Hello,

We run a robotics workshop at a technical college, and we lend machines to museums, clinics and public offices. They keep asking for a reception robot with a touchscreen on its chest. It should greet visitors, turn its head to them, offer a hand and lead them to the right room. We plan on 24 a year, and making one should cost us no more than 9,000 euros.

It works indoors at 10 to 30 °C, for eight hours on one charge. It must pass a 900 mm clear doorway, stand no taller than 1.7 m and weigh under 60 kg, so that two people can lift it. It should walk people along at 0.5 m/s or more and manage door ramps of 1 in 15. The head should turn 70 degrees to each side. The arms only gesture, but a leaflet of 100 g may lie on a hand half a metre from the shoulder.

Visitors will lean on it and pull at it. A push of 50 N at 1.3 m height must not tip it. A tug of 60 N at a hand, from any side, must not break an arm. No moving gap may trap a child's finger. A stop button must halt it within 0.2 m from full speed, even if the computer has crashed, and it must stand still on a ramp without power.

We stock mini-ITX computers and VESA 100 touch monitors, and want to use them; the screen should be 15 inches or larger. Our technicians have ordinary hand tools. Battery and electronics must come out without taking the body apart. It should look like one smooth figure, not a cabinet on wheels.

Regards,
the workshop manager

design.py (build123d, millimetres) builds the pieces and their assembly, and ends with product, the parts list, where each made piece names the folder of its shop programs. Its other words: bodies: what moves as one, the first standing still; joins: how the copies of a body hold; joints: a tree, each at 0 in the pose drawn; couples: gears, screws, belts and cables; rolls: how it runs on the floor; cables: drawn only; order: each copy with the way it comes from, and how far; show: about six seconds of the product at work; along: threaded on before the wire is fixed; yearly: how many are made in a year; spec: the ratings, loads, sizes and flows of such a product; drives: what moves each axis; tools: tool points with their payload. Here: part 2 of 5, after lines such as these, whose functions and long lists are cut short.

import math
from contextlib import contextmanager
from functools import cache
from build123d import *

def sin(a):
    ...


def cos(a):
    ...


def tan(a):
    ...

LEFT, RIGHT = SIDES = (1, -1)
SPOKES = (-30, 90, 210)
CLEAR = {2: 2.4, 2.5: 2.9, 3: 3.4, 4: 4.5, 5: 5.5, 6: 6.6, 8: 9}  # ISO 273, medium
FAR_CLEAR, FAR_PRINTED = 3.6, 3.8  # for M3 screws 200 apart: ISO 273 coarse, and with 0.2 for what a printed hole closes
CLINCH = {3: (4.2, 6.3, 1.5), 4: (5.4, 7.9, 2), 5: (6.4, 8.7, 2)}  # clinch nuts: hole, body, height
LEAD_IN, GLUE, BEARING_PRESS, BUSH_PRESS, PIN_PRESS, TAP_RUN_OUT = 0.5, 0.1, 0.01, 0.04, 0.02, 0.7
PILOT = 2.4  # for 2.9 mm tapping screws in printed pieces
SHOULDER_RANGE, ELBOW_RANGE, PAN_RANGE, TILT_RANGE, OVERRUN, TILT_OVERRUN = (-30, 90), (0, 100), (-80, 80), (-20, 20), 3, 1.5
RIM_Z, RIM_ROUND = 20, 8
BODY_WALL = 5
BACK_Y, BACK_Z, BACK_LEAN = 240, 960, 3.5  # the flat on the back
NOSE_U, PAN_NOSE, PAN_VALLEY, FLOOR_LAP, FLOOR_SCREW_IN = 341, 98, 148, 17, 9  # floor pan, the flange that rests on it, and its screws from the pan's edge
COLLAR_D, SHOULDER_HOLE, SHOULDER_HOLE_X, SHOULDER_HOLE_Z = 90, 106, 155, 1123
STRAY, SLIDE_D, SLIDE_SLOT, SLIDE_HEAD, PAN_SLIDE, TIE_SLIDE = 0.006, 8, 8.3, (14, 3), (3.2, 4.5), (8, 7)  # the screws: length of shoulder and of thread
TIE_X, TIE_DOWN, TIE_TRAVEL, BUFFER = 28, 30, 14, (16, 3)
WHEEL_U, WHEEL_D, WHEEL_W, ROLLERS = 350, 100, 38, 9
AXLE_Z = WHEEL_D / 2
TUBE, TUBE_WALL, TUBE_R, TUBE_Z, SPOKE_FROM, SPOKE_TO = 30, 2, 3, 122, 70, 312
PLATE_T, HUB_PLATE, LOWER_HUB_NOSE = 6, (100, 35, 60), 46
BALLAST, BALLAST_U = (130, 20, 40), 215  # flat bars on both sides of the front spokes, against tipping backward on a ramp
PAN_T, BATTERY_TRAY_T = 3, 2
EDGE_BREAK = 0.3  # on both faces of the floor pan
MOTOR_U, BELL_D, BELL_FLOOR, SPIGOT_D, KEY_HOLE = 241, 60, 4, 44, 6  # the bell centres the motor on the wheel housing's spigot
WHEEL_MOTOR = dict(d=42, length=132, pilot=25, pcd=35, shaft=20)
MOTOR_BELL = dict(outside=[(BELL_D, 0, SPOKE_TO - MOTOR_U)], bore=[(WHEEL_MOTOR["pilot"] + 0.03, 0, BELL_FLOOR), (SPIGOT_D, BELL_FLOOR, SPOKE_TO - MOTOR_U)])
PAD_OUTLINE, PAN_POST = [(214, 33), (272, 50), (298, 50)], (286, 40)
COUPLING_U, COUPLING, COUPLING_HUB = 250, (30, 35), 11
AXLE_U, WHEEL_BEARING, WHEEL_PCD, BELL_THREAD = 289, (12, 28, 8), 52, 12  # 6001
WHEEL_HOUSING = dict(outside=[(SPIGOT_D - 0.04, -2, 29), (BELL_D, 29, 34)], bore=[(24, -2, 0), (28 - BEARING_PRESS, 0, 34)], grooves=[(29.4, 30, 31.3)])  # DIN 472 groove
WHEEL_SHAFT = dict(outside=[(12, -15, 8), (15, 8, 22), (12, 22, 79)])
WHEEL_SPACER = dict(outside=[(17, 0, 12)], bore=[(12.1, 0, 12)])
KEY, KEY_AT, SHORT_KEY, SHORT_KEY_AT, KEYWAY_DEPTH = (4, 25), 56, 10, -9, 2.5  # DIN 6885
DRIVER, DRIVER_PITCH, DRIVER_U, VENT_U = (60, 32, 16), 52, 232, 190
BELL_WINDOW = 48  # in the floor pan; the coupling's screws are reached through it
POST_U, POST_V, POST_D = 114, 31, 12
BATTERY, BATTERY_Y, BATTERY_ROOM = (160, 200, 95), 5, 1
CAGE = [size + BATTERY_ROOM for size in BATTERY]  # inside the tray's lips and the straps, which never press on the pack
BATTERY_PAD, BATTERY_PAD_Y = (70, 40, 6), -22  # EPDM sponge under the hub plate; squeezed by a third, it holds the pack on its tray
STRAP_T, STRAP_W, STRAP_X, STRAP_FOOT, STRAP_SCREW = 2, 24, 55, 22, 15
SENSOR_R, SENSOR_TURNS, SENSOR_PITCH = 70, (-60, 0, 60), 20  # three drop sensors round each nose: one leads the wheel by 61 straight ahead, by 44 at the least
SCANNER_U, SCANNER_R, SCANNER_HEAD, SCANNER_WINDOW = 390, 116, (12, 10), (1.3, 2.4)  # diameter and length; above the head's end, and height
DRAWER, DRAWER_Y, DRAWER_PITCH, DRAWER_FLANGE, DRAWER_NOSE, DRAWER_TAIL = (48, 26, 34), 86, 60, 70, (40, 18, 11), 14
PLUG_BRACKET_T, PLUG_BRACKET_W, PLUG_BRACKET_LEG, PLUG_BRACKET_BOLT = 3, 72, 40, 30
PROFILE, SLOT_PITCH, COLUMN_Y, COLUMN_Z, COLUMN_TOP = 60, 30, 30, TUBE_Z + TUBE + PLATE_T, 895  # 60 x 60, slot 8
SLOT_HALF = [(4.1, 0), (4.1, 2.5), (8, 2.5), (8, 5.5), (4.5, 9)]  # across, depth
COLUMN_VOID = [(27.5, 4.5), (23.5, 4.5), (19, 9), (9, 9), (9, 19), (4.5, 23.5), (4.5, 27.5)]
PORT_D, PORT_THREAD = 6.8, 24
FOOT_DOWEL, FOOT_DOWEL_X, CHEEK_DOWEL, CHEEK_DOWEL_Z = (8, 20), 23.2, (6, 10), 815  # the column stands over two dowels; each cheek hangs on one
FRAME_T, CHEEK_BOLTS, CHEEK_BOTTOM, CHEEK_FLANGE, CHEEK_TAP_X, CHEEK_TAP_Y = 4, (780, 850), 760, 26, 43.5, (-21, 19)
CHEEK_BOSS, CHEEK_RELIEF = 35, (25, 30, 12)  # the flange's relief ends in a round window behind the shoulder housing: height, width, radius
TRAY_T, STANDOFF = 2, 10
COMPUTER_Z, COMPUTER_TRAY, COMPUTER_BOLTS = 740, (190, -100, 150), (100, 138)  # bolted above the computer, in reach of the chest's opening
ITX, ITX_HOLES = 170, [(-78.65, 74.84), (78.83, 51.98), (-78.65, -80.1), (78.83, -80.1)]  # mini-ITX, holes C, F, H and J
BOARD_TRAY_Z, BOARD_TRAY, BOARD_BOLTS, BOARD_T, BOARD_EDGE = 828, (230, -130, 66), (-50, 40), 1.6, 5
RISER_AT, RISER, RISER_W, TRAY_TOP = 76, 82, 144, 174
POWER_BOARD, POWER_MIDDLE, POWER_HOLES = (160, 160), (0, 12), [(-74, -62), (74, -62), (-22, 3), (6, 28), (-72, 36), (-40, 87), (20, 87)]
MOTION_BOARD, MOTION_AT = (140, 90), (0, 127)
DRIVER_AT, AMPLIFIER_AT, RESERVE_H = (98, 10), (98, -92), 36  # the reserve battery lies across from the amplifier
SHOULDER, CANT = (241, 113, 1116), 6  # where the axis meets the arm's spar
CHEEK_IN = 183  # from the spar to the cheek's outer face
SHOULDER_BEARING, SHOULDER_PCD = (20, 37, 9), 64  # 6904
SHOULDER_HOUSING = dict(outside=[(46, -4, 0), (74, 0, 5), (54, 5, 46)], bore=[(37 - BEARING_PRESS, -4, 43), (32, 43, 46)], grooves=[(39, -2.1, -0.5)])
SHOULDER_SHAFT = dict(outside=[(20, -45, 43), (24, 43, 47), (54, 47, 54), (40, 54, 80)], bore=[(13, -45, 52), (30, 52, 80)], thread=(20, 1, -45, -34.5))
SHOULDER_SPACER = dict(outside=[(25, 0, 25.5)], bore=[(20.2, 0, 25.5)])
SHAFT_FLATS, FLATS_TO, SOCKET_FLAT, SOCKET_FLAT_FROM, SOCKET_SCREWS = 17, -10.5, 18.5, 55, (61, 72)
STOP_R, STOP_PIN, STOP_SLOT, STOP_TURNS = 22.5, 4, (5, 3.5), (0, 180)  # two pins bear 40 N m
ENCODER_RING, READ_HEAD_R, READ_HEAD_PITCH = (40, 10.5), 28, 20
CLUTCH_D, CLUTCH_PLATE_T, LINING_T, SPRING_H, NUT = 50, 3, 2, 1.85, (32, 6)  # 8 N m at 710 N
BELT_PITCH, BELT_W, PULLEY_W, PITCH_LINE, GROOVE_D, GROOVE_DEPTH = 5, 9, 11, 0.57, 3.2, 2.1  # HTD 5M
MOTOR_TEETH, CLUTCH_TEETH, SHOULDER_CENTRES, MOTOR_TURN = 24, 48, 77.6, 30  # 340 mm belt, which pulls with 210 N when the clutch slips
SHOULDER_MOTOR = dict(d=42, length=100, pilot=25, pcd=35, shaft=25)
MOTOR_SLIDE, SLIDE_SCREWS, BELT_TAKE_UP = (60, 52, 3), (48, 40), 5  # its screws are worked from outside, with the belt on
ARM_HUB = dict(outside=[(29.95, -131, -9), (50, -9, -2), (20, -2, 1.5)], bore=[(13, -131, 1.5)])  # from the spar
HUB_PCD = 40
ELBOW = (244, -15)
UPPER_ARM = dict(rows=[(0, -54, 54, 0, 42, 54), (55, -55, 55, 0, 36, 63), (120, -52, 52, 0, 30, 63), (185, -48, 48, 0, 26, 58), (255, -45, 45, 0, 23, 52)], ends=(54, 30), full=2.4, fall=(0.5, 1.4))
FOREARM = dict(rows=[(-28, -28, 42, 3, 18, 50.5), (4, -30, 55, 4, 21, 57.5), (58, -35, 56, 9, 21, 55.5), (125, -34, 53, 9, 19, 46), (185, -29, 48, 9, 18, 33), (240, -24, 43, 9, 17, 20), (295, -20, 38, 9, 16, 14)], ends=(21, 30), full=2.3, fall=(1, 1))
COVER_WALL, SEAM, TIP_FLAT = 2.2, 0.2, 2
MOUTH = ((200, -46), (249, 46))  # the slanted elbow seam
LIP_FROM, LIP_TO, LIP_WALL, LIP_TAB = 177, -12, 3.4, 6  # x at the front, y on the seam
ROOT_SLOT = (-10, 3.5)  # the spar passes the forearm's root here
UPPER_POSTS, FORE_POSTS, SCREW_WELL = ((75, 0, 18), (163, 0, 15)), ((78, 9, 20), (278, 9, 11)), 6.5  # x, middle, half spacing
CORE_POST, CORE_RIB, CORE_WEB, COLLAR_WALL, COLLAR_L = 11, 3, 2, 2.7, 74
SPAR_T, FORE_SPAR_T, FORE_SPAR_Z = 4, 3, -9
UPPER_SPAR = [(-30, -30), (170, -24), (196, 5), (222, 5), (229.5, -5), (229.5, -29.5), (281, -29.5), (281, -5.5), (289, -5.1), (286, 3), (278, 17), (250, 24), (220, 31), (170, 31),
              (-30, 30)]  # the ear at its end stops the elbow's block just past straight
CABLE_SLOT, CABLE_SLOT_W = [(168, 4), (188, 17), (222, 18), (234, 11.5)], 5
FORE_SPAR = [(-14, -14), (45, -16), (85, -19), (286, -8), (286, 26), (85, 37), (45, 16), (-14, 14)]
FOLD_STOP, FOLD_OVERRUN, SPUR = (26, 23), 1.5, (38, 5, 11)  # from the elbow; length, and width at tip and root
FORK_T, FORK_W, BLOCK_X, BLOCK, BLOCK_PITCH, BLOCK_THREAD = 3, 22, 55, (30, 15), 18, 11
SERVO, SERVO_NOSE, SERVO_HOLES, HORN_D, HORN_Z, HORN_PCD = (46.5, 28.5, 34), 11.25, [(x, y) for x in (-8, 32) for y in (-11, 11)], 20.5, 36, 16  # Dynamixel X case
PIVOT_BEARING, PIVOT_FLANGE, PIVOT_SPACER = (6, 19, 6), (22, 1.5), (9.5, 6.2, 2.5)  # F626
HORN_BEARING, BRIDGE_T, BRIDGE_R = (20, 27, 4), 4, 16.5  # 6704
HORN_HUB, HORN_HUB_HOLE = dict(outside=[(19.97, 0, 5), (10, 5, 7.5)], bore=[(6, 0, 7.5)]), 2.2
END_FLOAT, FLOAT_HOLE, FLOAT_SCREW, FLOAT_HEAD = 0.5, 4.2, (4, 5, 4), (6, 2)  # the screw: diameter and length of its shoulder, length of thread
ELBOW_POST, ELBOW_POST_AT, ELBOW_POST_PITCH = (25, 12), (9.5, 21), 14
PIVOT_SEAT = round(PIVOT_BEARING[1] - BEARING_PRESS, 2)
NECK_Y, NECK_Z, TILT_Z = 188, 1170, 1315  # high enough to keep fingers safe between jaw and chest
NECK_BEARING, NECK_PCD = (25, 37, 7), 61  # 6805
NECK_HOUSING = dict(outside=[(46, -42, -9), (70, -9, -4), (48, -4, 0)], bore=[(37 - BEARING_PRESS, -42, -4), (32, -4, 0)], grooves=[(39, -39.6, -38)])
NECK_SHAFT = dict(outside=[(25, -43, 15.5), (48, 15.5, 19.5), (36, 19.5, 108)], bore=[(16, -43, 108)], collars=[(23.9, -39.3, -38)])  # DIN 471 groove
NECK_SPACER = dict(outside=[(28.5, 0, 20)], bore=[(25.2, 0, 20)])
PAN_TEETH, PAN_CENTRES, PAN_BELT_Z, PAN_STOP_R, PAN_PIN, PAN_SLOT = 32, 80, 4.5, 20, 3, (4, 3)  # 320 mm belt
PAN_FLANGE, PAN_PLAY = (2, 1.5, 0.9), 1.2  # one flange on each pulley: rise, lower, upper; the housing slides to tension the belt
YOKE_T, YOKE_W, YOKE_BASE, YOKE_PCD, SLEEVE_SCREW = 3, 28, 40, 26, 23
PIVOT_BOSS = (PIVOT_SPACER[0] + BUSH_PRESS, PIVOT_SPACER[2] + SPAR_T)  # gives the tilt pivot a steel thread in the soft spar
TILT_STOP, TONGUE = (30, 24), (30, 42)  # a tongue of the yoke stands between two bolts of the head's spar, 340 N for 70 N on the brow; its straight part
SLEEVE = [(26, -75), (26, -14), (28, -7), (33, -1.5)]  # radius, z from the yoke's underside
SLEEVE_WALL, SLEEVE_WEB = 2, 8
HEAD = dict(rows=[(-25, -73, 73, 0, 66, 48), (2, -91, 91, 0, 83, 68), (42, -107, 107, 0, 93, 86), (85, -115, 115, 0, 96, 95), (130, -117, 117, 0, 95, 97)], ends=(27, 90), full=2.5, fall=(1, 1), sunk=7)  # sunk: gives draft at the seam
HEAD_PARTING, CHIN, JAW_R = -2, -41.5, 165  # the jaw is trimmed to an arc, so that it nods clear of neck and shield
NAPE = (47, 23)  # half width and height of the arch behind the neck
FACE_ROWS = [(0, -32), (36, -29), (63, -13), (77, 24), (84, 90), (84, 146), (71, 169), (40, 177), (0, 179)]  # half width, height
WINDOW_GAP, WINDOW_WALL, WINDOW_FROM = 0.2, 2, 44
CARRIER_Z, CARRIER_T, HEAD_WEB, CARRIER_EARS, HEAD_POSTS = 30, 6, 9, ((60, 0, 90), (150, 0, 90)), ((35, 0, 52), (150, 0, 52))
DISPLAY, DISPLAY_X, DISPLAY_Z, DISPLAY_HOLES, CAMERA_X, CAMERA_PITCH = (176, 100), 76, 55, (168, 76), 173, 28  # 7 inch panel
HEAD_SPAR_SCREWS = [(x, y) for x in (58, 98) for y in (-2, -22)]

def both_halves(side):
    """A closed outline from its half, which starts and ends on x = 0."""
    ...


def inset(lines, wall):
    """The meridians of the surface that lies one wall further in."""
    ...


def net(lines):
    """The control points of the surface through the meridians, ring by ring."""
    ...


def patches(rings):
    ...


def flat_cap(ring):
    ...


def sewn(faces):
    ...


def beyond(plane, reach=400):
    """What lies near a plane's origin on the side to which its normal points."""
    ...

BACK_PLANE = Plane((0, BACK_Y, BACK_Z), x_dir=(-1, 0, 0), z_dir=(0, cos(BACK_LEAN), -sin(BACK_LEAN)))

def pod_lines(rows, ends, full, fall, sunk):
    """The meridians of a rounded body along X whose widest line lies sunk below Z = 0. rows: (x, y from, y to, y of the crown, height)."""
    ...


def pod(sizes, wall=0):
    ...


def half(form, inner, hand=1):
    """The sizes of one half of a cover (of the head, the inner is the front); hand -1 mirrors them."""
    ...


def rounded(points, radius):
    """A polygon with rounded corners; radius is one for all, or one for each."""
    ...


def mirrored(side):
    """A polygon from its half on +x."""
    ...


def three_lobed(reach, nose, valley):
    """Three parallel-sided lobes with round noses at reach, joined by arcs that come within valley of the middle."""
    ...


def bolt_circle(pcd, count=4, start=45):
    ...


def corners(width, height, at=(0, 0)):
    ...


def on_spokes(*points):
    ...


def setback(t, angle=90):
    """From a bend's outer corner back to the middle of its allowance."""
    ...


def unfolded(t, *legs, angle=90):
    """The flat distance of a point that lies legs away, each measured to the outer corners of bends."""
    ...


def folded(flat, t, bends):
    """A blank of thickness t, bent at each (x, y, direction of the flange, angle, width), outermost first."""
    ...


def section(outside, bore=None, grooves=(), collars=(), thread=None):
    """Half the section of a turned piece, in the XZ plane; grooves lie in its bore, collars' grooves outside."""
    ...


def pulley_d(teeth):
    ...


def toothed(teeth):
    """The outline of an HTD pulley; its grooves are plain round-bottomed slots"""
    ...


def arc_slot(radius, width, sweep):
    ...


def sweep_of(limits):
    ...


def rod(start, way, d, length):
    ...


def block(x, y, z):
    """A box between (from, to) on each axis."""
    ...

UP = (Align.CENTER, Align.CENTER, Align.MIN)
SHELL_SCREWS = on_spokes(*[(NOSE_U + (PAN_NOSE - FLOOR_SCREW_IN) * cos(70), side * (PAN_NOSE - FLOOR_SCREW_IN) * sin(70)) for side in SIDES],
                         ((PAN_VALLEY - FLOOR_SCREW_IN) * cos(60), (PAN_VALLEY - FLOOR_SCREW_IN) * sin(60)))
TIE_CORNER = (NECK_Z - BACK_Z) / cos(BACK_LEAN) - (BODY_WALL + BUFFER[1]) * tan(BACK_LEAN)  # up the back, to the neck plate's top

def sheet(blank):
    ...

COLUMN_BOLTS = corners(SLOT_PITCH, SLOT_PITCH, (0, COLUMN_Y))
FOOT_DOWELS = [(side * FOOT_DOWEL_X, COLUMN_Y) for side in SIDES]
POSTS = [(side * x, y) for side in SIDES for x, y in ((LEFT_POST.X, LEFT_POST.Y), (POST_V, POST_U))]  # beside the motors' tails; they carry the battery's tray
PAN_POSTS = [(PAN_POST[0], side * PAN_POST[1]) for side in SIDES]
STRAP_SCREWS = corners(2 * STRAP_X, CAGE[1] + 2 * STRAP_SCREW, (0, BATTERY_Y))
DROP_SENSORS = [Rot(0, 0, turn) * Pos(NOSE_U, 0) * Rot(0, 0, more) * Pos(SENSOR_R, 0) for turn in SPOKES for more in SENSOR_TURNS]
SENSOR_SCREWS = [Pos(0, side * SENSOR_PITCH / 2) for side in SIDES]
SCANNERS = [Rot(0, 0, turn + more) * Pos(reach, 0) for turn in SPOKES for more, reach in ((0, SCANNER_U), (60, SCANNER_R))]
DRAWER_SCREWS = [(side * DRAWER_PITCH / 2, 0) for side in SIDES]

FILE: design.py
def make_ballast_bar():
    with BuildPart() as bar:
        Box(*BALLAST, align=UP)
    return bar.part


def upper_hub_plate_blank():
    with BuildSketch() as flat:
        add(three_lobed(*HUB_PLATE))
        with Locations(COLUMN_BOLTS):
            Circle(CLEAR[8] / 2, mode=Mode.SUBTRACT)
        with Locations(FOOT_DOWELS):
            Circle((FOOT_DOWEL[0] - PIN_PRESS) / 2, mode=Mode.SUBTRACT)
        with Locations([(x, DRAWER_Y) for x, _ in DRAWER_SCREWS]):
            Circle(4 / 2, mode=Mode.SUBTRACT)
    return flat.face(), PLATE_T, []


def lower_hub_plate_blank():
    with BuildSketch() as flat:
        add(three_lobed(HUB_PLATE[0], LOWER_HUB_NOSE, HUB_PLATE[2]))
        with Locations(COLUMN_BOLTS):
            Circle(16 / 2, mode=Mode.SUBTRACT)  # lets the column's bolts through
    return flat.face(), PLATE_T, []


def bearing_plate_blank():
    top, bottom, wide = AXLE_Z - TUBE_Z - TUBE, AXLE_Z - RIM_Z - 2, BELL_D / 2 + 2
    with BuildSketch() as flat:
        add(rounded([(bottom, -wide), (bottom, wide), (-wide, wide), (top, 21), (top, -21), (-wide, -wide)], 5))
        Circle(SPIGOT_D / 2 + 0.15, mode=Mode.SUBTRACT)
        with Locations(bolt_circle(WHEEL_PCD)):
            Circle(CLEAR[4] / 2, mode=Mode.SUBTRACT)
    return flat.face(), PLATE_T, []


PAD_Z = TUBE_Z - PLATE_T


def motor_pad_blank():
    """Carries a wheel's driver, and two posts for the floor pan."""
    with BuildSketch() as flat:
        add(rounded(PAD_OUTLINE + [(u, -v) for u, v in PAD_OUTLINE[::-1]], 5))
        with Locations([(DRIVER_U, side * DRIVER_PITCH / 2) for side in SIDES]):
            Circle(3 / 2, mode=Mode.SUBTRACT)
    return flat.face(), PLATE_T, []


def floor_pan_blank():
    with BuildSketch() as flat:
        add(three_lobed(NOSE_U, PAN_NOSE, PAN_VALLEY))
        with Locations((0, BATTERY_Y)):
            RectangleRounded(BATTERY[0] + 7, BATTERY[1] + 3, 2, mode=Mode.SUBTRACT)
            with Locations([(side * STRAP_X, 0) for side in SIDES]):
                RectangleRounded(STRAP_W + 4, BATTERY[1] + 2 * STRAP_FOOT + 4, 3, mode=Mode.SUBTRACT)
        with PolarLocations(WHEEL_U, 3, SPOKES[0]):
            RectangleRounded(WHEEL_W + 12, WHEEL_D - 12, 6, mode=Mode.SUBTRACT)
        with PolarLocations((MOTOR_U + WHEEL_U) / 2, 3, SPOKES[0]):
            RectangleRounded(WHEEL_U - MOTOR_U + 10, BELL_WINDOW, 6, mode=Mode.SUBTRACT)
        with PolarLocations(VENT_U, 3, SPOKES[0]):
            with GridLocations(0, 16, 1, 7):
                SlotOverall(70, 6, mode=Mode.SUBTRACT)  # the cooling air comes in here
        for x, y in SHELL_SCREWS:
            with Locations((x, y)):
                SlotCenterToCenter(round(2 * STRAY * math.hypot(x, y), 1), SLIDE_SLOT, math.degrees(math.atan2(y, x)), mode=Mode.SUBTRACT)
        with Locations(POSTS + on_spokes(*PAN_POSTS)):
            Circle(CLEAR[6] / 2, mode=Mode.SUBTRACT)
        for places, d in ((DROP_SENSORS, 8), (SCANNERS, SCANNER_HEAD[0] + 0.5)):
            with Locations(places):
                Circle(d / 2, mode=Mode.SUBTRACT)
                with Locations(SENSOR_SCREWS):
                    Circle(3 / 2, mode=Mode.SUBTRACT)
    return flat.face(), PAN_T, []


def battery_tray_blank():
    t, wall, tab = BATTERY_TRAY_T, CAGE[0] / 2 + BATTERY_TRAY_T, 60
    front, back, lip = BATTERY_Y - BATTERY[1] / 2 - 27, BATTERY_Y + BATTERY[1] / 2 + 27, unfolded(t, wall, 24)
    with BuildSketch() as flat:
        add(rounded(mirrored([(72, front), (126, -48), (126, -14), (wall - 8, -14), (wall - 8, 0), (lip, 0), (lip, tab), (wall - 8, tab), (wall - 8, back)]), 2))
        with Locations(POSTS):
            Circle(CLEAR[6] / 2, mode=Mode.SUBTRACT)
        with Locations(STRAP_SCREWS):
            Circle(CLEAR[4] / 2, mode=Mode.SUBTRACT)
        with Locations((0, front)):
            RectangleRounded(SENSOR_PITCH + 10, 2 * (SCANNER_HEAD[0] + 3), 4, mode=Mode.SUBTRACT)  # clears the front scanner
    return flat.face(), t, [(side * (wall - setback(t)), tab / 2, 90 - 90 * side, 90, tab) for side in SIDES]


def battery_strap_blank():
    t, reach, leg = STRAP_T, CAGE[1] / 2 + STRAP_T, CAGE[2] + STRAP_T
    with BuildSketch() as flat:
        RectangleRounded(2 * unfolded(t, reach, leg, STRAP_FOOT), STRAP_W, 4)
        with Locations([(side * unfolded(t, reach, leg, STRAP_SCREW), 0) for side in SIDES]):
            Circle(CLINCH[4][0] / 2, mode=Mode.SUBTRACT)
    return flat.face(), t, [(side * (x - setback(t)), 0, 90 - 90 * side, angle, STRAP_W) for x, angle in ((unfolded(t, reach, leg), 90), (reach, -90)) for side in SIDES]


def battery_pad_blank():
    with BuildSketch() as flat:
        RectangleRounded(*BATTERY_PAD[:2], 4)
    return flat.face(), BATTERY_PAD[2], []


def make_upper_hub_plate():
    return sheet(upper_hub_plate_blank())


def make_lower_hub_plate():
    return sheet(lower_hub_plate_blank())


def make_bearing_plate():
    return sheet(bearing_plate_blank())


def make_motor_pad():
    return sheet(motor_pad_blank())


def open_rims(face):
    """A plate's outline and all its openings but the screw holes, which the heads cover."""
    return [wire for wire in face.wires() if wire.length > math.pi * CLEAR[6] + 1]


def make_floor_pan():
    with BuildPart() as pan:
        add(folded(*floor_pan_blank()))
        chamfer([edge for face in pan.faces().filter_by(Axis.Z) for wire in open_rims(face) for edge in wire.edges()], EDGE_BREAK)
    return pan.part


def make_battery_tray():
    return sheet(battery_tray_blank())


def make_battery_strap():
    return sheet(battery_strap_blank())


def make_battery_pad():
    return sheet(battery_pad_blank())


def tapped(d, depth, start, way):
    """A blind tapped hole: the thread, then the core hole and its point."""
    core, more = {3: 2.5, 4: 3.3, 5: 4.2, 6: 5, 8: 6.8}[d], TAP_RUN_OUT * d
    with BuildPart() as hole:
        with BuildSketch(Plane.XZ):
            Polygon((0, 0), (d / 2, 0), (d / 2, depth), (core / 2, depth), (core / 2, depth + more), (0, depth + more + core / 2 / tan(59)), align=None)
        revolve(axis=Axis.Z)
    return hole.part.moved(Plane(start, z_dir=way).location)


POST_L, POST_THREAD = TUBE_Z - PLATE_T - RIM_Z, 15


def make_tray_post():
    with BuildPart() as post:
        Cylinder(POST_D / 2, POST_L, align=UP)
        add(tapped(6, POST_THREAD, (0, 0, 0), (0, 0, 1)), mode=Mode.SUBTRACT)
    return post.part


COUPLING_SCREWS = (COUPLING_HUB / 2, COUPLING[1] - COUPLING_HUB / 2)  # along the coupling; each bears on a key


def make_motor_bell():
    end = MOTOR_BELL["outside"][0][2]
    with BuildPart() as bell:
        revolve(section(**MOTOR_BELL), Axis.Z)
        with Locations([(*p, BELL_FLOOR) for p in bolt_circle(WHEEL_MOTOR["pcd"])]):
            Hole(CLEAR[4] / 2, BELL_FLOOR)
        add([tapped(4, BELL_THREAD, (*p, end), (0, 0, -1)) for p in bolt_circle(WHEEL_PCD)], mode=Mode.SUBTRACT)
        add([rod((0, 0, COUPLING_U - MOTOR_U + z), (1, 0, 0), KEY_HOLE, BELL_D) for z in COUPLING_SCREWS], mode=Mode.SUBTRACT)
    return bell.part


def make_wheel_housing():
    with BuildPart() as housing:
        revolve(section(**WHEEL_HOUSING), Axis.Z)
        with Locations(bolt_circle(WHEEL_PCD)):
            Hole(CLEAR[4] / 2)
    return housing.part


AXLE_END, AXLE_THREAD = WHEEL_SHAFT["outside"][-1][2], 13
KEYWAYS = [(KEY_AT, KEY[1]), (SHORT_KEY_AT - KEY[0] / 2, SHORT_KEY + KEY[0])]  # middle and length; the coupling's runs out at the shaft's end
KEY_SEAT = Plane((WHEEL_BEARING[0] / 2 - KEYWAY_DEPTH, 0, 0), x_dir=(0, 0, 1), z_dir=(1, 0, 0))
KEY_TOP = KEY_SEAT.origin.X + KEY[0]


def make_wheel_shaft():
    with BuildPart() as shaft:
        revolve(section(**WHEEL_SHAFT), Axis.Z)
        with BuildSketch(KEY_SEAT):
            for at, length in KEYWAYS:
                with Locations((at, 0)):
                    SlotOverall(length, KEY[0])
        extrude(amount=KEY[0], mode=Mode.SUBTRACT)
        add(tapped(5, AXLE_THREAD, (0, 0, AXLE_END), (0, 0, -1)), mode=Mode.SUBTRACT)
    return shaft.part


def turned(sizes):
    with BuildPart() as part:
        revolve(section(**sizes), Axis.Z)
    return part.part


def make_wheel_spacer():
    return turned(WHEEL_SPACER)


# ================================================================ Mast
def column_section():
    """The profile's outline and its middle void, as points."""
    slot = [(-a, b) for a, b in SLOT_HALF] + SLOT_HALF[::-1]
    side = [(PROFILE / 2 - depth, at + across) for at in (-SLOT_PITCH / 2, SLOT_PITCH / 2) for across, depth in slot] + [(PROFILE / 2, PROFILE / 2 - 1), (PROFILE / 2 - 1, PROFILE / 2)]
    all_round = lambda points: [(x * round(cos(a)) - y * round(sin(a)), x * round(sin(a)) + y * round(cos(a))) for a in range(0, 360, 90) for x, y in points]
    return all_round(side), all_round(COLUMN_VOID)


def make_column():
    outline, void = column_section()
    with BuildPart() as column:
        with BuildSketch():
            Polygon(*outline, align=None)
            Polygon(*void, align=None, mode=Mode.SUBTRACT)
            with GridLocations(SLOT_PITCH, SLOT_PITCH, 2, 2):
                Circle(PORT_D / 2, mode=Mode.SUBTRACT)
        extrude(amount=COLUMN_TOP - COLUMN_Z)
        with GridLocations(SLOT_PITCH, SLOT_PITCH, 2, 2):
            Cylinder(8 / 2, PORT_THREAD, align=UP, mode=Mode.SUBTRACT)
        add(rod((-PROFILE / 2, 0, CHEEK_DOWEL_Z - COLUMN_Z), (1, 0, 0), CHEEK_DOWEL[0] + 0.1, PROFILE), mode=Mode.SUBTRACT)
    return column.part


def shoulder_frame(side):
    """On the shoulder's axis at the arm's spar: x down, z outward, y to the back on the left and to the front on the right."""
    return Plane((side * SHOULDER[0], *SHOULDER[1:]), x_dir=(-side * sin(CANT), 0, -cos(CANT)), z_dir=(side * cos(CANT), 0, -sin(CANT))).location


def cheek_frame(side):
    return shoulder_frame(side) * Pos(0, 0, -CHEEK_IN)


def cheek_blank(side):
    t, inner, outer = FRAME_T, (cheek_frame(LEFT) * Pos(0, 0, -FRAME_T)).position, cheek_frame(LEFT).position
    knee, top = (inner.X - PROFILE / 2) / sin(CANT), (NECK_Z - t - outer.Z) / cos(CANT)
    on_column = lambda z: unfolded(t, knee, inner.Z - knee * cos(CANT) - z, angle=CANT)
    on_flange = lambda d: -unfolded(t, top, d, angle=90 + CANT)
    front, back = COLUMN_Y - PROFILE / 2 - SHOULDER[1], COLUMN_Y + PROFILE / 2 - SHOULDER[1]
    flange = [NECK_Y - SHOULDER[1] + y + more for y, more in zip(CHEEK_TAP_Y, (-10, 10))]
    high, wide, r = CHEEK_RELIEF
    relief = [(-high / 2, flange[0]), (-high / 2, CHEEK_BOSS + wide), (high / 2, CHEEK_BOSS + wide), (high / 2, CHEEK_BOSS)]
    outline = [(on_column(CHEEK_BOTTOM), front), (on_column(CHEEK_BOTTOM), back), (knee - 12, back), (30, flange[1]), (on_flange(CHEEK_FLANGE), flange[1]), (on_flange(CHEEK_FLANGE), flange[0]),
               *relief, (-34, CHEEK_BOSS), (-34, -CHEEK_BOSS), (64, -80), (knee - 12, front)]
    with BuildSketch() as flat:
        add(rounded([(x, side * y) for x, y in outline], [6, 6, 10, 20, 4, 4, 4, r, r, r, 8, 15, 30, 20]))
        Circle(SHOULDER_HOUSING["outside"][0][0] / 2 + 0.15, mode=Mode.SUBTRACT)
        with Locations(bolt_circle(SHOULDER_PCD)):
            Circle(CLINCH[5][0] / 2, mode=Mode.SUBTRACT)
        with Locations([(end * READ_HEAD_PITCH / 2, side * READ_HEAD_R) for end in SIDES]):
            Circle(2.5 / 2, mode=Mode.SUBTRACT)
        with Locations(Rot(0, 0, -side * MOTOR_TURN) * Pos(SHOULDER_CENTRES, 0)):  # slots to tension the belt
            SlotCenterToCenter(BELT_TAKE_UP, SHOULDER_MOTOR["d"] + 0.6, mode=Mode.SUBTRACT)
            with Locations(corners(*SLIDE_SCREWS)):
                SlotCenterToCenter(BELT_TAKE_UP, CLEAR[4], mode=Mode.SUBTRACT)
        with Locations((150, -side * 42)):
            Circle(22, mode=Mode.SUBTRACT)
        with Locations([(on_column(z), side * (front + (PROFILE + end * SLOT_PITCH) / 2)) for z in CHEEK_BOLTS for end in SIDES]):
            Circle(CLEAR[6] / 2, mode=Mode.SUBTRACT)
        with Locations((on_column(CHEEK_DOWEL_Z), side * (front + back) / 2)):
            Circle((CHEEK_DOWEL[0] - PIN_PRESS) / 2, mode=Mode.SUBTRACT)
        with Locations([(on_flange(outer.X + top * sin(CANT) - CHEEK_TAP_X), side * (NECK_Y - SHOULDER[1] + y)) for y in CHEEK_TAP_Y]):
            Circle(4 / 2, mode=Mode.SUBTRACT)
    return flat.face(), t, [(setback(t, 90 + CANT) - top, side * sum(flange) / 2, 180, -90 - CANT, flange[1] - flange[0]), (knee - setback(t, CANT), side * (front + back) / 2, 0, CANT, PROFILE)]


NECK_PLATE_SCREWS = [(side * CHEEK_TAP_X, y) for side in SIDES for y in CHEEK_TAP_Y]


def neck_plate_blank():
    t, angle, tab = FRAME_T, 90 + BACK_LEAN, 2 * TIE_X + 24
    corner = BACK_PLANE.from_local_coords((0, TIE_CORNER, -BODY_WALL - BUFFER[1])).Y - NECK_Y
    end, wing = unfolded(t, corner, TIE_DOWN + 11, angle=angle), PAN_CENTRES + SERVO[0] - SERVO_NOSE + 3
    with BuildSketch() as flat:
        add(rounded([(-56, -36), (56, -36), (72, -18), (wing, -18), (wing, 18), (72, 18), (tab / 2, 38), (tab / 2, end), (-tab / 2, end), (-tab / 2, 38), (-56, 28)], 4))
        SlotCenterToCenter(PAN_PLAY, NECK_HOUSING["outside"][-1][0] + 0.3, mode=Mode.SUBTRACT)
        with Locations(bolt_circle(NECK_PCD)):
            SlotCenterToCenter(PAN_PLAY, CLEAR[4], mode=Mode.SUBTRACT)
        with Locations(NECK_PLATE_SCREWS):
            Circle(CLEAR[4] / 2, mode=Mode.SUBTRACT)
        with Locations((PAN_CENTRES, 0)):
            Circle(HORN_D / 2 + 0.35, mode=Mode.SUBTRACT)
            with Locations(SERVO_HOLES):
                Circle(CLEAR[2.5] / 2, mode=Mode.SUBTRACT)
        with Locations([(side * TIE_X, unfolded(t, corner, TIE_DOWN, angle=angle)) for side in SIDES]):
            Circle(CLINCH[5][0] / 2, mode=Mode.SUBTRACT)
    return flat.face(), t, [(0, corner - setback(t, angle), 90, -angle, tab)]


COMPUTER_TRAY_BOLTS, BOARD_TRAY_BOLTS = ([(side * SLOT_PITCH / 2, y) for side in SIDES for y in rows] for rows in (COMPUTER_BOLTS, BOARD_BOLTS))
MOTION_HOLES = corners(MOTION_BOARD[0] - 2 * BOARD_EDGE, MOTION_BOARD[1] - 2 * BOARD_EDGE)
POWER_PLACE, MOTION_PLACE = Rot(0, 0, 180), Pos(*MOTION_AT, RISER)  # the power board has its fuses on top
TRAY_MODULES = [Pos(x, y) * Rot(0, 0, 90) for x, y in ((-DRIVER_AT[0], DRIVER_AT[1]), DRIVER_AT, AMPLIFIER_AT, (-AMPLIFIER_AT[0], AMPLIFIER_AT[1]))]
MODULE_SCREWS = [Pos(side * DRIVER_PITCH / 2, 0) for side in SIDES]
TRAY_NUTS = [tuple((module * screw).position)[:2] for module in TRAY_MODULES for screw in MODULE_SCREWS]


def computer_tray_blank():
    width, low, high = COMPUTER_TRAY
    with BuildSketch() as flat:
        add(rounded(mirrored([(width / 2, low), (width / 2, -low), (PROFILE / 2, high)]), 8))
        with Locations(COMPUTER_TRAY_BOLTS):
            Circle(CLEAR[6] / 2, mode=Mode.SUBTRACT)
        with Locations(ITX_HOLES):
            Circle(CLINCH[3][0] / 2, mode=Mode.SUBTRACT)
    return flat.face(), TRAY_T, []

def board_tray_blank():
    t, (width, low, high) = TRAY_T, BOARD_TRAY
    upper = lambda y: unfolded(t, RISER_AT, RISER + t, y - RISER_AT + t)
    with BuildSketch() as flat:
        add(rounded(mirrored([(width / 2, low), (width / 2, high), (RISER_W / 2, high), (RISER_W / 2, upper(TRAY_TOP))]), [8, 8, 3, 4, 4, 3, 8, 8]))
        with Locations(BOARD_TRAY_BOLTS):
            Circle(CLEAR[6] / 2, mode=Mode.SUBTRACT)
        with Locations([POWER_PLACE * Pos(*p) for p in POWER_HOLES], TRAY_NUTS, [(MOTION_AT[0] + x, upper(MOTION_AT[1] + y)) for x, y in MOTION_HOLES]):
            Circle(CLINCH[3][0] / 2, mode=Mode.SUBTRACT)
    return flat.face(), t, [(0, y - setback(t), 90, angle, RISER_W) for y, angle in ((unfolded(t, RISER_AT, RISER + t), -90), (RISER_AT, 90))]


def plug_bracket_blank():
    """y runs back from the column's face; the leg is bolted to the column."""
    t, plug = PLUG_BRACKET_T, DRAWER_Y - COLUMN_Y - PROFILE / 2
    on_leg = lambda z: -unfolded(t, 0, z)
    with BuildSketch() as flat:
        add(rounded(mirrored([(PLUG_BRACKET_W / 2, on_leg(PLUG_BRACKET_LEG)), (PLUG_BRACKET_W / 2, plug + DRAWER[1] / 2 + 4)]), 5))
        with Locations([(side * SLOT_PITCH / 2, on_leg(PLUG_BRACKET_BOLT)) for side in SIDES]):
            Circle(CLEAR[6] / 2, mode=Mode.SUBTRACT)
        with Locations((0, plug)):
            RectangleRounded(DRAWER[0] + 2, DRAWER[1] - 2, 1, mode=Mode.SUBTRACT)
            with Locations(DRAWER_SCREWS):
                Circle(4 / 2, mode=Mode.SUBTRACT)
    return flat.face(), t, [(0, setback(t), -90, 90, PLUG_BRACKET_W)]


def make_plug_bracket():
    return sheet(plug_bracket_blank())


def make_left_cheek():
    return sheet(cheek_blank(LEFT))


def make_right_cheek():
    return sheet(cheek_blank(RIGHT))


def make_neck_plate():
    return sheet(neck_plate_blank())


def make_computer_tray():
    return sheet(computer_tray_blank())


def make_board_tray():
    return sheet(board_tray_blank())


def bare_board(size, holes, middle=(0, 0)):
    with BuildPart() as board:
        with BuildSketch():
            with Locations(middle):
                Rectangle(*size)
            with Locations(holes):
                Circle(3.2 / 2, mode=Mode.SUBTRACT)
        extrude(amount=BOARD_T)
    return board.part


def make_power_board():
    return bare_board(POWER_BOARD, POWER_HOLES, POWER_MIDDLE)


def make_motion_board():
    return bare_board(MOTION_BOARD, MOTION_HOLES)


# ================================================================ Shoulders
CLOCKING = sum(SHOULDER_RANGE) / 2  # the stop pins stand one above the other at this pitch
HOUSING_END = SHOULDER_HOUSING["outside"][-1][2]
CLUTCH_PULLEY = dict(outside=[(pulley_d(CLUTCH_TEETH), 0, PULLEY_W)], bore=[(25 - BUSH_PRESS, 0, PULLEY_W)])


def make_shoulder_housing():
    with BuildPart() as housing:
        revolve(section(**SHOULDER_HOUSING), Axis.Z)
        with Locations(bolt_circle(SHOULDER_PCD)):
            Hole(CLEAR[5] / 2)
        for turn in STOP_TURNS:
            extrude(Pos(0, 0, HOUSING_END) * Rot(0, 0, turn) * arc_slot(STOP_R, STOP_SLOT[0], sweep_of(SHOULDER_RANGE)), STOP_SLOT[1], (0, 0, -1), mode=Mode.SUBTRACT)
    return housing.part


def make_shoulder_shaft():
    (_, start, _), _, (_, flange, socket), (d, _, end) = SHOULDER_SHAFT["outside"]
    with BuildPart() as shaft:
        revolve(section(**SHOULDER_SHAFT), Axis.Z)
        add([block((SHAFT_FLATS / 2, d), (-d, d), (start, FLATS_TO)), block((-d, -SHAFT_FLATS / 2), (-d, d), (start, FLATS_TO))], mode=Mode.SUBTRACT)
        add(block((-d, -SOCKET_FLAT), (-d, d), (SOCKET_FLAT_FROM, end)), mode=Mode.SUBTRACT)
        add([rod((0, 0, z), (-1, 0, 0), CLEAR[5], d) for z in SOCKET_SCREWS], mode=Mode.SUBTRACT)
        add([rod((STOP_R * cos(turn), 0, flange), (0, 0, 1), STOP_PIN - PIN_PRESS, socket - flange) for turn in STOP_TURNS], mode=Mode.SUBTRACT)
    return shaft.part


def make_shoulder_spacer():
    return turned(SHOULDER_SPACER)


def clutch_plate_blank():
    with BuildSketch() as hole:
        Circle(SHOULDER_BEARING[0] / 2 + 0.1)
        Rectangle(SHAFT_FLATS + 0.2, CLUTCH_D, mode=Mode.INTERSECT)
    with BuildSketch() as flat:
        Circle(CLUTCH_D / 2)
        add(hole.sketch, mode=Mode.SUBTRACT)
    return flat.face(), CLUTCH_PLATE_T, []


def make_clutch_plate():
    return sheet(clutch_plate_blank())


def motor_slide_blank():
    with BuildSketch() as flat:
        RectangleRounded(*MOTOR_SLIDE[:2], 6)
        Circle(SHOULDER_MOTOR["pilot"] / 2 + 0.15, mode=Mode.SUBTRACT)
        with Locations(bolt_circle(SHOULDER_MOTOR["pcd"])):
            Circle(CLEAR[4] / 2, mode=Mode.SUBTRACT)
        with Locations(corners(*SLIDE_SCREWS)):
            Circle(4 / 2, mode=Mode.SUBTRACT)
    return flat.face(), MOTOR_SLIDE[2], []


def make_motor_slide():
    return sheet(motor_slide_blank())


def make_clutch_pulley():
    with BuildPart() as pulley:
        revolve(section(**CLUTCH_PULLEY), Axis.Z)
        extrude(toothed(CLUTCH_TEETH), PULLEY_W, (0, 0, 1), mode=Mode.INTERSECT)
    return pulley.part


def make_arm_hub():
    with BuildPart() as hub:
        revolve(section(**ARM_HUB), Axis.Z)
        with Locations(bolt_circle(HUB_PCD)):
            Hole(4 / 2)
        add([rod((0, 0, z - CHEEK_IN), (-1, 0, 0), 5, HUB_PCD) for z in SOCKET_SCREWS], mode=Mode.SUBTRACT)
    return hub.part


# ================================================================ Arms
HORN_FACE = SPAR_T / 2 + HORN_Z
HUB_Z = HORN_FACE + END_FLOAT
BRIDGE_Z, FORK_Z = HUB_Z + END_FLOAT, HUB_Z + HORN_HUB["outside"][0][2]
POST_H = BRIDGE_Z - SPAR_T / 2
BLOCK_H = FORK_Z - FORE_SPAR_Z - FORE_SPAR_T
POST_SCREWS = [(ELBOW_POST_AT[0] + side * ELBOW_POST_PITCH / 2, ELBOW_POST_AT[1]) for side in SIDES]
HORN_SEAT = round(HORN_BEARING[1] - BEARING_PRESS, 2)
FORK_SCREWS = [(BLOCK_X + side * BLOCK_PITCH / 2, 0) for side in SIDES]


def post_spots(posts, hand=1):
    return [(x, hand * middle + side * spacing) for side in SIDES for x, middle, spacing in posts]


def upper_spar_blank():
    with BuildSketch() as flat:
        add(rounded(UPPER_SPAR, [28, 20, 10, 5, 5, 4, 4, 1.5, 1.5, 6, 8, 30, 15, 0, 28]))
        Circle(ARM_HUB["outside"][-1][0] / 2 + 0.1, mode=Mode.SUBTRACT)
        with Locations(bolt_circle(HUB_PCD, start=45 + CLOCKING)):
            Circle(CLEAR[4] / 2, mode=Mode.SUBTRACT)
        with Locations(post_spots(UPPER_POSTS)):
            Circle(CLEAR[3] / 2, mode=Mode.SUBTRACT)
        with Locations((sum(x for x, *_ in UPPER_POSTS) / 2, 0)):
            SlotOverall(64, 26, mode=Mode.SUBTRACT)
        for a, b in zip(CABLE_SLOT, CABLE_SLOT[1:]):
            SlotCenterPoint((Vector(a) + Vector(b)) / 2, b, CABLE_SLOT_W, mode=Mode.SUBTRACT)
        with Locations(ELBOW):
            Circle(PIVOT_BEARING[0] / 2, mode=Mode.SUBTRACT)
            with Locations(SERVO_HOLES):
                Circle(FLOAT_HOLE / 2, mode=Mode.SUBTRACT)
            with Locations(FOLD_STOP):
                Circle(6 / 2, mode=Mode.SUBTRACT)
            with Locations(POST_SCREWS):
                Circle(CLEAR[5] / 2, mode=Mode.SUBTRACT)
    return flat.face(), SPAR_T, []


def forearm_spar_blank():
    (length, tip, root), face = SPUR, CAP_HEAD[6][0] / 2
    folded_to = math.degrees(math.atan2(FOLD_STOP[1], FOLD_STOP[0])) + ELBOW_RANGE[1] + FOLD_OVERRUN
    with BuildSketch() as flat:
        add(rounded(FORE_SPAR, [12, 20, 20, 5, 5, 20, 20, 12]))
        add(Rot(0, 0, folded_to) * rounded([(0, face), (length, face), (length, face + tip), (face, face + root), (-face, 2 * face)], [0, 1, 3, 10, 0]))
        Circle(PIVOT_SEAT / 2, mode=Mode.SUBTRACT)
        with Locations(FORK_SCREWS):
            Circle(CLEAR[4] / 2, mode=Mode.SUBTRACT)
        with Locations(post_spots(FORE_POSTS)):
            Circle(FAR_CLEAR / 2, mode=Mode.SUBTRACT)
        for x, width in ((140, 18), (225, 18)):
            with Locations((x, FORE_POSTS[0][1])):
                SlotOverall(72, width, mode=Mode.SUBTRACT)
    return flat.face(), FORE_SPAR_T, []


def elbow_fork_blank():
    end = BLOCK_X + BLOCK[0] / 2
    with BuildSketch() as flat:
        Circle(FORK_W / 2)
        add(rounded([(0, -FORK_W / 2), (end, -FORK_W / 2), (end, FORK_W / 2), (0, FORK_W / 2)], [0, 3, 3, 0]))
        Circle(HORN_HUB["outside"][-1][0] / 2 + 0.05, mode=Mode.SUBTRACT)
        with Locations(bolt_circle(HORN_PCD)):
            Circle(CLEAR[2] / 2, mode=Mode.SUBTRACT)
        with Locations(FORK_SCREWS):
            Circle(CLEAR[4] / 2, mode=Mode.SUBTRACT)
    return flat.face(), FORK_T, []


def elbow_bridge_blank(bore=HORN_SEAT):
    (x1, y1), (_, y0), _, (x0, _) = corners(*ELBOW_POST, ELBOW_POST_AT)
    with BuildSketch() as flat:
        Circle(BRIDGE_R)
        add(rounded([(x0, 0), (BRIDGE_R - 1, 0), (x1, y0), (x1, y1), (x0, y1)], [0, 0, 5, 5, 5]))
        Circle(bore / 2, mode=Mode.SUBTRACT)
        with Locations(POST_SCREWS):
            Circle(5 / 2, mode=Mode.SUBTRACT)
    return flat.face(), BRIDGE_T, []


def make_elbow_bridge():
    return sheet(elbow_bridge_blank())


def make_elbow_post():
    with BuildPart() as post:
        Box(*ELBOW_POST, POST_H, align=UP)
        with GridLocations(ELBOW_POST_PITCH, 0, 2, 1):
            Hole(CLEAR[5] / 2)
    return post.part


def make_horn_hub():
    with BuildPart() as hub:
        revolve(section(**HORN_HUB), Axis.Z)
        with Locations(bolt_circle(HORN_PCD)):
            Hole(HORN_HUB_HOLE / 2)
    return hub.part


def make_upper_spar():
    return sheet(upper_spar_blank())


def make_forearm_spar():
    return sheet(forearm_spar_blank())


def make_elbow_fork():
    return sheet(elbow_fork_blank())


def make_elbow_block():
    """Joins fork and forearm spar into a stiff box round the servo."""
    with BuildPart() as part:
        with Locations((BLOCK_X, 0)):
            Box(*BLOCK, BLOCK_H, align=UP)
        add([tapped(4, BLOCK_THREAD, (*p, z), (0, 0, way)) for p in FORK_SCREWS for z, way in ((0, 1), (BLOCK_H, -1))], mode=Mode.SUBTRACT)
    return part.part


def make_pivot_spacer():
    d, bore, length = PIVOT_SPACER
    with BuildPart() as spacer:
        Cylinder(d / 2, length, align=UP)
        Hole(bore / 2)
    return spacer.part


def handed(side, inner):
    """The inner halves lie turned over, so the left inner one is drawn with the right outer one's hand."""
    return -side if inner else side


def mouth_scrap(hand):
    (x0, y0), (x1, y1) = MOUTH
    return rounded([(x0 + (x1 - x0) * t, hand * (y0 + (y1 - y0) * t)) for t in (-0.15, 1.15)] + [(300, hand * (y1 + 14)), (300, hand * (y0 - 14))], 0)


def lip_line(hand):
    """From the front of the arm to the seam."""
    (x0, y0), (x1, y1) = MOUTH
    return Vector(LIP_FROM, hand * y0), Vector(x0 + (x1 - x0) * (LIP_TO - y0) / (y1 - y0), hand * LIP_TO)


def crook(hand, back=0):
    """What lies past the lip's line, or so far back from it, and ahead of the seam."""
    a, b = lip_line(hand)
    seam, ahead = Vector(MOUTH[0][0], hand * MOUTH[0][1]), a + (a - b) * 0.4
    return rounded([tuple(p)[:2] for p in (ahead - Vector(back, 0), seam + (seam - b) * 0.4, b, *[b - Vector(back, 0)] * bool(back))], 0)


@cache
def arm_form(wall=0):
    """The lower part of an upper arm, both halves in one skin."""
    outer, inner = (net(inset(pod_lines(*half(UPPER_ARM, k)), wall)) for k in (False, True))
    seam = len(outer[0]) // 2 + 1
    rings = [a[:seam] + b[seam:-1] + a[:1] for a, b in zip(outer, inner)][18:25]
    for k in (0, -1):
        rings[k] = [Vector(rings[k][0].X, p.Y, p.Z) for p in rings[k]]
    return sewn([flat_cap(rings[0]), *patches(rings), flat_cap(rings[-1])])


def elbow_lip(side):
    """Its tab is bonded into the outer cover, and lies under the inner one."""
    prism = lambda back: Solid.extrude(Pos(0, 0, -80) * crook(side, back), (0, 0, 160))
    with BuildPart() as lip:
        add(arm_form() & prism(0))
        add(arm_form(COVER_WALL + GLUE) & prism(LIP_TAB))
        add(arm_form(LIP_WALL), mode=Mode.SUBTRACT)
    return lip.part


def make_left_elbow_lip():
    return elbow_lip(LEFT)


def make_right_elbow_lip():
    return elbow_lip(RIGHT)


def upper_cover(side, inner):
    sizes = half(UPPER_ARM, inner, handed(side, inner))
    with BuildPart() as cover:
        add(pod(sizes))
        add(pod(sizes, COVER_WALL), mode=Mode.SUBTRACT)
        add(beyond(Plane.XY.offset(SEAM)), mode=Mode.INTERSECT)
        extrude(mouth_scrap(handed(side, inner)), 80, (0, 0, 1), mode=Mode.SUBTRACT)
        extrude(crook(handed(side, inner)), 80, (0, 0, 1), mode=Mode.SUBTRACT)
        if inner:
            Hole(COLLAR_D / 2 + GLUE, 80)
            with Locations(post_spots(UPPER_POSTS)):
                Hole(SCREW_WELL / 2, 80)
    return cover.part


def forearm_cover(side, inner):
    sizes = half(FOREARM, inner, handed(side, inner))
    with BuildPart() as cover:
        add(pod(sizes))
        add(pod(sizes, COVER_WALL), mode=Mode.SUBTRACT)
        add(beyond(Plane.XY.offset(SEAM)), mode=Mode.INTERSECT)
        add(block((-80, ROOT_SLOT[0]), (-80, 80), (0, ROOT_SLOT[1])), mode=Mode.SUBTRACT)
        if inner:
            with Locations(post_spots(FORE_POSTS, handed(side, inner))):
                Hole(SCREW_WELL / 2, 80)
    return cover.part


def core(sizes, spots, base, floor=None, web=CORE_WEB, hole=CLEAR[3]):
    """Posts and ribs that are bonded into a cover and stand on the spar at base. With a floor, screws pass through them; without, they hold inserts."""
    with BuildPart() as part:
        with BuildSketch(Plane.XY.offset(base)):
            with Locations(spots):
                Circle(CORE_POST / 2)
            for a, b in (spots[:2], spots[2:]):
                SlotCenterPoint((Vector(a) + Vector(b)) / 2, b, CORE_RIB)
        extrude(amount=150)
        with BuildSketch(Plane.XY.offset(base)):
            for a, b in (spots[1::2],) if floor and floor > 10 else (spots[::2], spots[1::2]):
                SlotCenterPoint((Vector(a) + Vector(b)) / 2, b, CORE_POST - 2)
        extrude(amount=web)
        add(pod(sizes, COVER_WALL + GLUE), mode=Mode.INTERSECT)
        with Locations([(*spot, base) for spot in spots]):
            Cylinder(hole / 2, floor or 8, align=UP, mode=Mode.SUBTRACT)
            with Locations((0, 0, floor or 0)):
                Cylinder(*((SCREW_WELL / 2, 150) if floor else (4 / 2, 4)), align=UP, mode=Mode.SUBTRACT)
    return part.part


UPPER_FLOOR, FORE_FLOOR, HEAD_FLOOR = 2.7, 2, 54.9  # under the heads of the covers' screws, in whole printed layers


def upper_core(side, inner):
    return core(half(UPPER_ARM, inner, handed(side, inner)), post_spots(UPPER_POSTS), SPAR_T / 2, UPPER_FLOOR if inner else None)


def forearm_core(side, inner):
    hand = handed(side, inner)
    sizes, spots = half(FOREARM, inner, hand), post_spots(FORE_POSTS, hand)
    return core(sizes, spots, -FORE_SPAR_Z, FORE_FLOOR, hole=FAR_PRINTED) if inner else core(sizes, spots, FORE_SPAR_Z + FORE_SPAR_T)


def make_shoulder_collar():
    """Closes the gap between arm and torso."""
    with BuildPart() as collar:
        with BuildSketch():
            Circle(COLLAR_D / 2)
            Circle(COLLAR_D / 2 - COLLAR_WALL, mode=Mode.SUBTRACT)
        extrude(amount=COLLAR_L)
    return collar.part


def make_left_upper_outer_cover():
    return upper_cover(LEFT, inner=False)


def make_left_upper_inner_cover():
    return upper_cover(LEFT, inner=True)


def make_right_upper_outer_cover():
    return upper_cover(RIGHT, inner=False)


def make_right_upper_inner_cover():
    return upper_cover(RIGHT, inner=True)


def make_left_upper_outer_core():
    return upper_core(LEFT, inner=False)


def make_left_upper_inner_core():
    return upper_core(LEFT, inner=True)


def make_right_upper_outer_core():
    return upper_core(RIGHT, inner=False)


def make_right_upper_inner_core():
    return upper_core(RIGHT, inner=True)


def make_left_forearm_outer_cover():
    return forearm_cover(LEFT, inner=False)


def make_left_forearm_inner_cover():
    return forearm_cover(LEFT, inner=True)


def make_right_forearm_outer_cover():
    return forearm_cover(RIGHT, inner=False)


def make_right_forearm_inner_cover():
    return forearm_cover(RIGHT, inner=True)


def make_left_forearm_outer_core():
    return forearm_core(LEFT, inner=False)


def make_left_forearm_inner_core():
    return forearm_core(LEFT, inner=True)


def make_right_forearm_outer_core():
    return forearm_core(RIGHT, inner=False)


def make_right_forearm_inner_core():
    return forearm_core(RIGHT, inner=True)


# ================================================================ Neck and head
YOKE_Z = NECK_Z + NECK_SHAFT["outside"][-1][2]
YOKE_INSIDE = HORN_FACE - FORE_SPAR_Z - YOKE_T
HEAD_SPAR_X = YOKE_INSIDE / 2 - HORN_FACE  # the middle of the spar, to the head's right
YOKE_THREAD = 9
PAN_FLANGE_D, PAN_FLANGE_Z = round(pulley_d(PAN_TEETH)) + 2 * PAN_FLANGE[0], PAN_BELT_Z - PAN_FLANGE[1]
PAN_PULLEY = dict(outside=[(28.5, -4, PAN_FLANGE_Z), (PAN_FLANGE_D, PAN_FLANGE_Z, PAN_BELT_Z),
                           (pulley_d(PAN_TEETH), PAN_BELT_Z, PAN_BELT_Z + PULLEY_W)], bore=[(25.05, -4, PAN_BELT_Z + PULLEY_W)])
SERVO_PULLEY_H = PAN_BELT_Z + PULLEY_W + FRAME_T - (HORN_Z - SERVO[2])


def make_neck_housing():
    with BuildPart() as housing:
        revolve(section(**NECK_HOUSING), Axis.Z)
        with Locations(bolt_circle(NECK_PCD)):
            Hole(4 / 2)
        extrude(arc_slot(PAN_STOP_R, PAN_SLOT[0], sweep_of(PAN_RANGE)), PAN_SLOT[1], (0, 0, -1), mode=Mode.SUBTRACT)
    return housing.part


def make_neck_shaft():
    _, (_, collar, shoulder), (_, _, top) = NECK_SHAFT["outside"]
    with BuildPart() as shaft:
        revolve(section(**NECK_SHAFT), Axis.Z)
        add([tapped(3, YOKE_THREAD, (*p, top), (0, 0, -1)) for p in bolt_circle(YOKE_PCD)], mode=Mode.SUBTRACT)
        add(rod((PAN_STOP_R, 0, collar), (0, 0, 1), PAN_PIN - PIN_PRESS, shoulder - collar), mode=Mode.SUBTRACT)
    return shaft.part


def make_neck_spacer():
    return turned(NECK_SPACER)


def make_pan_pulley():
    with BuildPart() as pulley:
        revolve(section(**PAN_PULLEY), Axis.Z)
        extrude(Pos(0, 0, PAN_BELT_Z) * (Face(Wire.make_circle(PAN_FLANGE_D)) - toothed(PAN_TEETH)), PULLEY_W, (0, 0, 1), mode=Mode.SUBTRACT)
        with Locations((PAN_STOP_R, 0)):
            Hole(PAN_PIN / 2 + 0.05)  # the stop pin also drives the shaft
    return pulley.part


def make_servo_pulley():
    """Lies on its top face."""
    with BuildPart() as pulley:
        extrude(toothed(PAN_TEETH), PULLEY_W, (0, 0, 1))
        Cylinder(PAN_FLANGE_D / 2, PAN_FLANGE[2], align=UP)
        Cylinder(HORN_D / 2, SERVO_PULLEY_H, align=UP)
        with Locations(bolt_circle(HORN_PCD)):
            Hole(CLEAR[2] / 2)
    return pulley.part


def yoke_blank():
    t, reach = YOKE_T, YOKE_INSIDE / 2 + YOKE_T
    pivot, knee = unfolded(t, reach, TILT_Z - YOKE_Z), unfolded(t, reach, 4 * t)
    tongue = Vector(TILT_STOP).rotate(Axis.Z, -TILT_RANGE[1] - TILT_OVERRUN).Y - CAP_HEAD[6][0] / 2
    side = [(pivot, YOKE_W / 2), (knee, YOKE_BASE / 2), (-knee, YOKE_BASE / 2), (-pivot, YOKE_W / 2), *[(-pivot - x, round(tongue, 1)) for x in TONGUE]]
    with BuildSketch() as flat:
        add(rounded(side + [(x, -y) for x, y in side[::-1]], [0, 5, 5, 0, 10, 2, 2, 10, 0, 5, 5, 0]))
        with Locations((pivot, 0)):
            Circle(YOKE_W / 2)
        SlotCenterToCenter(2 * SLEEVE_SCREW, 12, rotation=90)
        Circle(NECK_SHAFT["bore"][0][0] / 2, mode=Mode.SUBTRACT)
        with Locations(bolt_circle(YOKE_PCD) + [(0, side * SLEEVE_SCREW) for side in SIDES]):
            Circle(CLEAR[3] / 2, mode=Mode.SUBTRACT)
        with Locations((-pivot, 0)):
            Circle(PIVOT_SEAT / 2, mode=Mode.SUBTRACT)
        with Locations([(pivot + x, y) for x, y in bolt_circle(HORN_PCD)]):
            Circle(CLEAR[2] / 2, mode=Mode.SUBTRACT)
    return flat.face(), t, [(side * (reach - setback(t)), 0, 90 - 90 * side, 90, YOKE_BASE) for side in SIDES]


def head_spar_blank():
    """x up, y forward; its flange carries the face."""
    t, corner = SPAR_T, CARRIER_Z - HEAD_PARTING
    low, high = HEAD_SPAR_SCREWS[0][0] - 10, HEAD_SPAR_SCREWS[-1][0] + 10
    across = lambda y: unfolded(t, corner, -y - HEAD_SPAR_X + t / 2)
    end = across(HEAD_SPAR_SCREWS[-1][1] - 8)
    x, y = TILT_STOP
    lobe = [(x - 22, 16), (x - 7, y + 7), (x + 8, y + 7)]
    with BuildSketch() as flat:
        add(rounded([(-13, -16), *[(u, -v) for u, v in lobe], (high, 4), (high, end), (low, end), (low, 16), (x + 8, 16), *lobe[::-1], (-13, 16)], [4, 8, 8, 20, 10, 4, 4, 3, 3, 6, 8, 8, 4]))
        Circle(PIVOT_SPACER[0] / 2, mode=Mode.SUBTRACT)
        with Locations((x, y), (x, -y)):
            Circle(CLEAR[6] / 2, mode=Mode.SUBTRACT)
        with Locations(SERVO_HOLES):
            Circle(CLEAR[2.5] / 2, mode=Mode.SUBTRACT)
        with Locations([(x, across(y)) for x, y in HEAD_SPAR_SCREWS]):
            Circle(CLEAR[3] / 2, mode=Mode.SUBTRACT)
    return flat.face(), t, [((low + high) / 2, corner - setback(t), 90, 90, high - low)]


def make_neck_yoke():
    return sheet(yoke_blank())


def make_pivot_boss():
    d, length = PIVOT_BOSS
    with BuildPart() as boss:
        Cylinder(d / 2, length, align=UP)
        chamfer(boss.edges().sort_by(Axis.Z)[-1], LEAD_IN)
        Hole(PIVOT_BEARING[0] / 2)
    return boss.part


def make_head_spar():
    return sheet(head_spar_blank())


def make_neck_sleeve():
    """Lies on its top face."""
    bore, outside = NECK_SHAFT["outside"][-1][0] / 2 + 0.2, [(r, -z) for r, z in SLEEVE]
    with BuildPart() as sleeve:
        with BuildSketch(Plane.XZ):
            with BuildLine():
                Spline(*outside[1:], tangents=[(0, -1), (1, -1.2)])
                Polyline(outside[-1], (outside[-1][0], 0), (bore, 0), (bore, SLEEVE_WEB), (outside[0][0] - SLEEVE_WALL, SLEEVE_WEB), (outside[0][0] - SLEEVE_WALL, outside[0][1]), *outside[:2])
            make_face()
        revolve(axis=Axis.Z)
        with Locations([(0, side * SLEEVE_SCREW) for side in SIDES]):
            Hole(PILOT / 2, SLEEVE_WEB)
    return sleeve.part


def face_opening():
    return Face(Wire(Edge.make_spline([(x, y) for y, x in both_halves(FACE_ROWS)], periodic=True)))


def nape_opening():
    arch = Edge.make_three_point_arc((CHIN - 1, -NAPE[0]), (CHIN + NAPE[1], 0), (CHIN - 1, NAPE[0]))
    return Face(Wire([arch, Edge.make_line(arch @ 1, arch @ 0)]))


def head_shell(front):
    sizes = half(HEAD, front)
    with BuildPart() as shell:
        add(pod(sizes))
        add(pod(sizes, COVER_WALL), mode=Mode.SUBTRACT)
        add(rod((CHIN + JAW_R, 0, SEAM), (0, 0, 1), 2 * JAW_R, 150), mode=Mode.INTERSECT)
        extrude(face_opening() if front else nape_opening(), 150, (0, 0, 1), mode=Mode.SUBTRACT)
        if not front:
            with Locations(post_spots(HEAD_POSTS)):
                Hole(SCREW_WELL / 2, 150)
    return shell.part


def make_front_head_shell():
    return head_shell(True)


def make_rear_head_shell():
    return head_shell(False)


def make_face_window():
    sizes = half(HEAD, True)
    with BuildPart() as window:
        add(pod(sizes, COVER_WALL + WINDOW_GAP))
        add(pod(sizes, COVER_WALL + WINDOW_GAP + WINDOW_WALL), mode=Mode.SUBTRACT)
        add(beyond(Plane.XY.offset(WINDOW_FROM)), mode=Mode.INTERSECT)
    return window.part


DISPLAY_SCREWS = corners(*DISPLAY_HOLES, (DISPLAY_X, 0))
CAMERA_SCREWS = [(CAMERA_X, side * CAMERA_PITCH / 2) for side in SIDES]
CARRIER_INSERTS = post_spots(HEAD_POSTS) + HEAD_SPAR_SCREWS
FRAME_SCREWS, FRAME_Z = post_spots(CARRIER_EARS), CARRIER_Z + CARRIER_T


def make_face_carrier():
    low, high, width = DISPLAY_SCREWS[-1][0] - 4, CAMERA_X + 6, HEAD_POSTS[0][2] + 7
    with BuildPart() as carrier:
        with BuildSketch(Plane.XY.offset(CARRIER_Z)):
            add(rounded([(low, -44), (20, -width), (160, -width), (high, -30), (high, 30), (160, width), (20, width), (low, 44)], 5))
            for x, _, reach in CARRIER_EARS:
                with Locations((x, 0)):
                    RectangleRounded(20, 2 * reach + 10, 4)
            with Locations((20, 0), (134, 0)):
                RectangleRounded(44, 64, 8, mode=Mode.SUBTRACT)  # the display's plugs and the camera's lead pass here
        extrude(amount=CARRIER_T)
        with Locations([(*p, FRAME_Z) for p in FRAME_SCREWS]):
            Hole(FAR_PRINTED / 2, CARRIER_T)
        with Locations([(*p, CARRIER_Z) for p in DISPLAY_SCREWS + CAMERA_SCREWS]):
            Cylinder(3.75, DISPLAY_Z - CARRIER_Z, align=UP)
        with Locations([(*p, DISPLAY_Z) for p in DISPLAY_SCREWS + CAMERA_SCREWS]):
            Hole(PILOT / 2, 9)
        with Locations([(*p, CARRIER_Z) for p in CARRIER_INSERTS]):
            Cylinder(4 / 2, CARRIER_T, align=UP, mode=Mode.SUBTRACT)
    return carrier.part
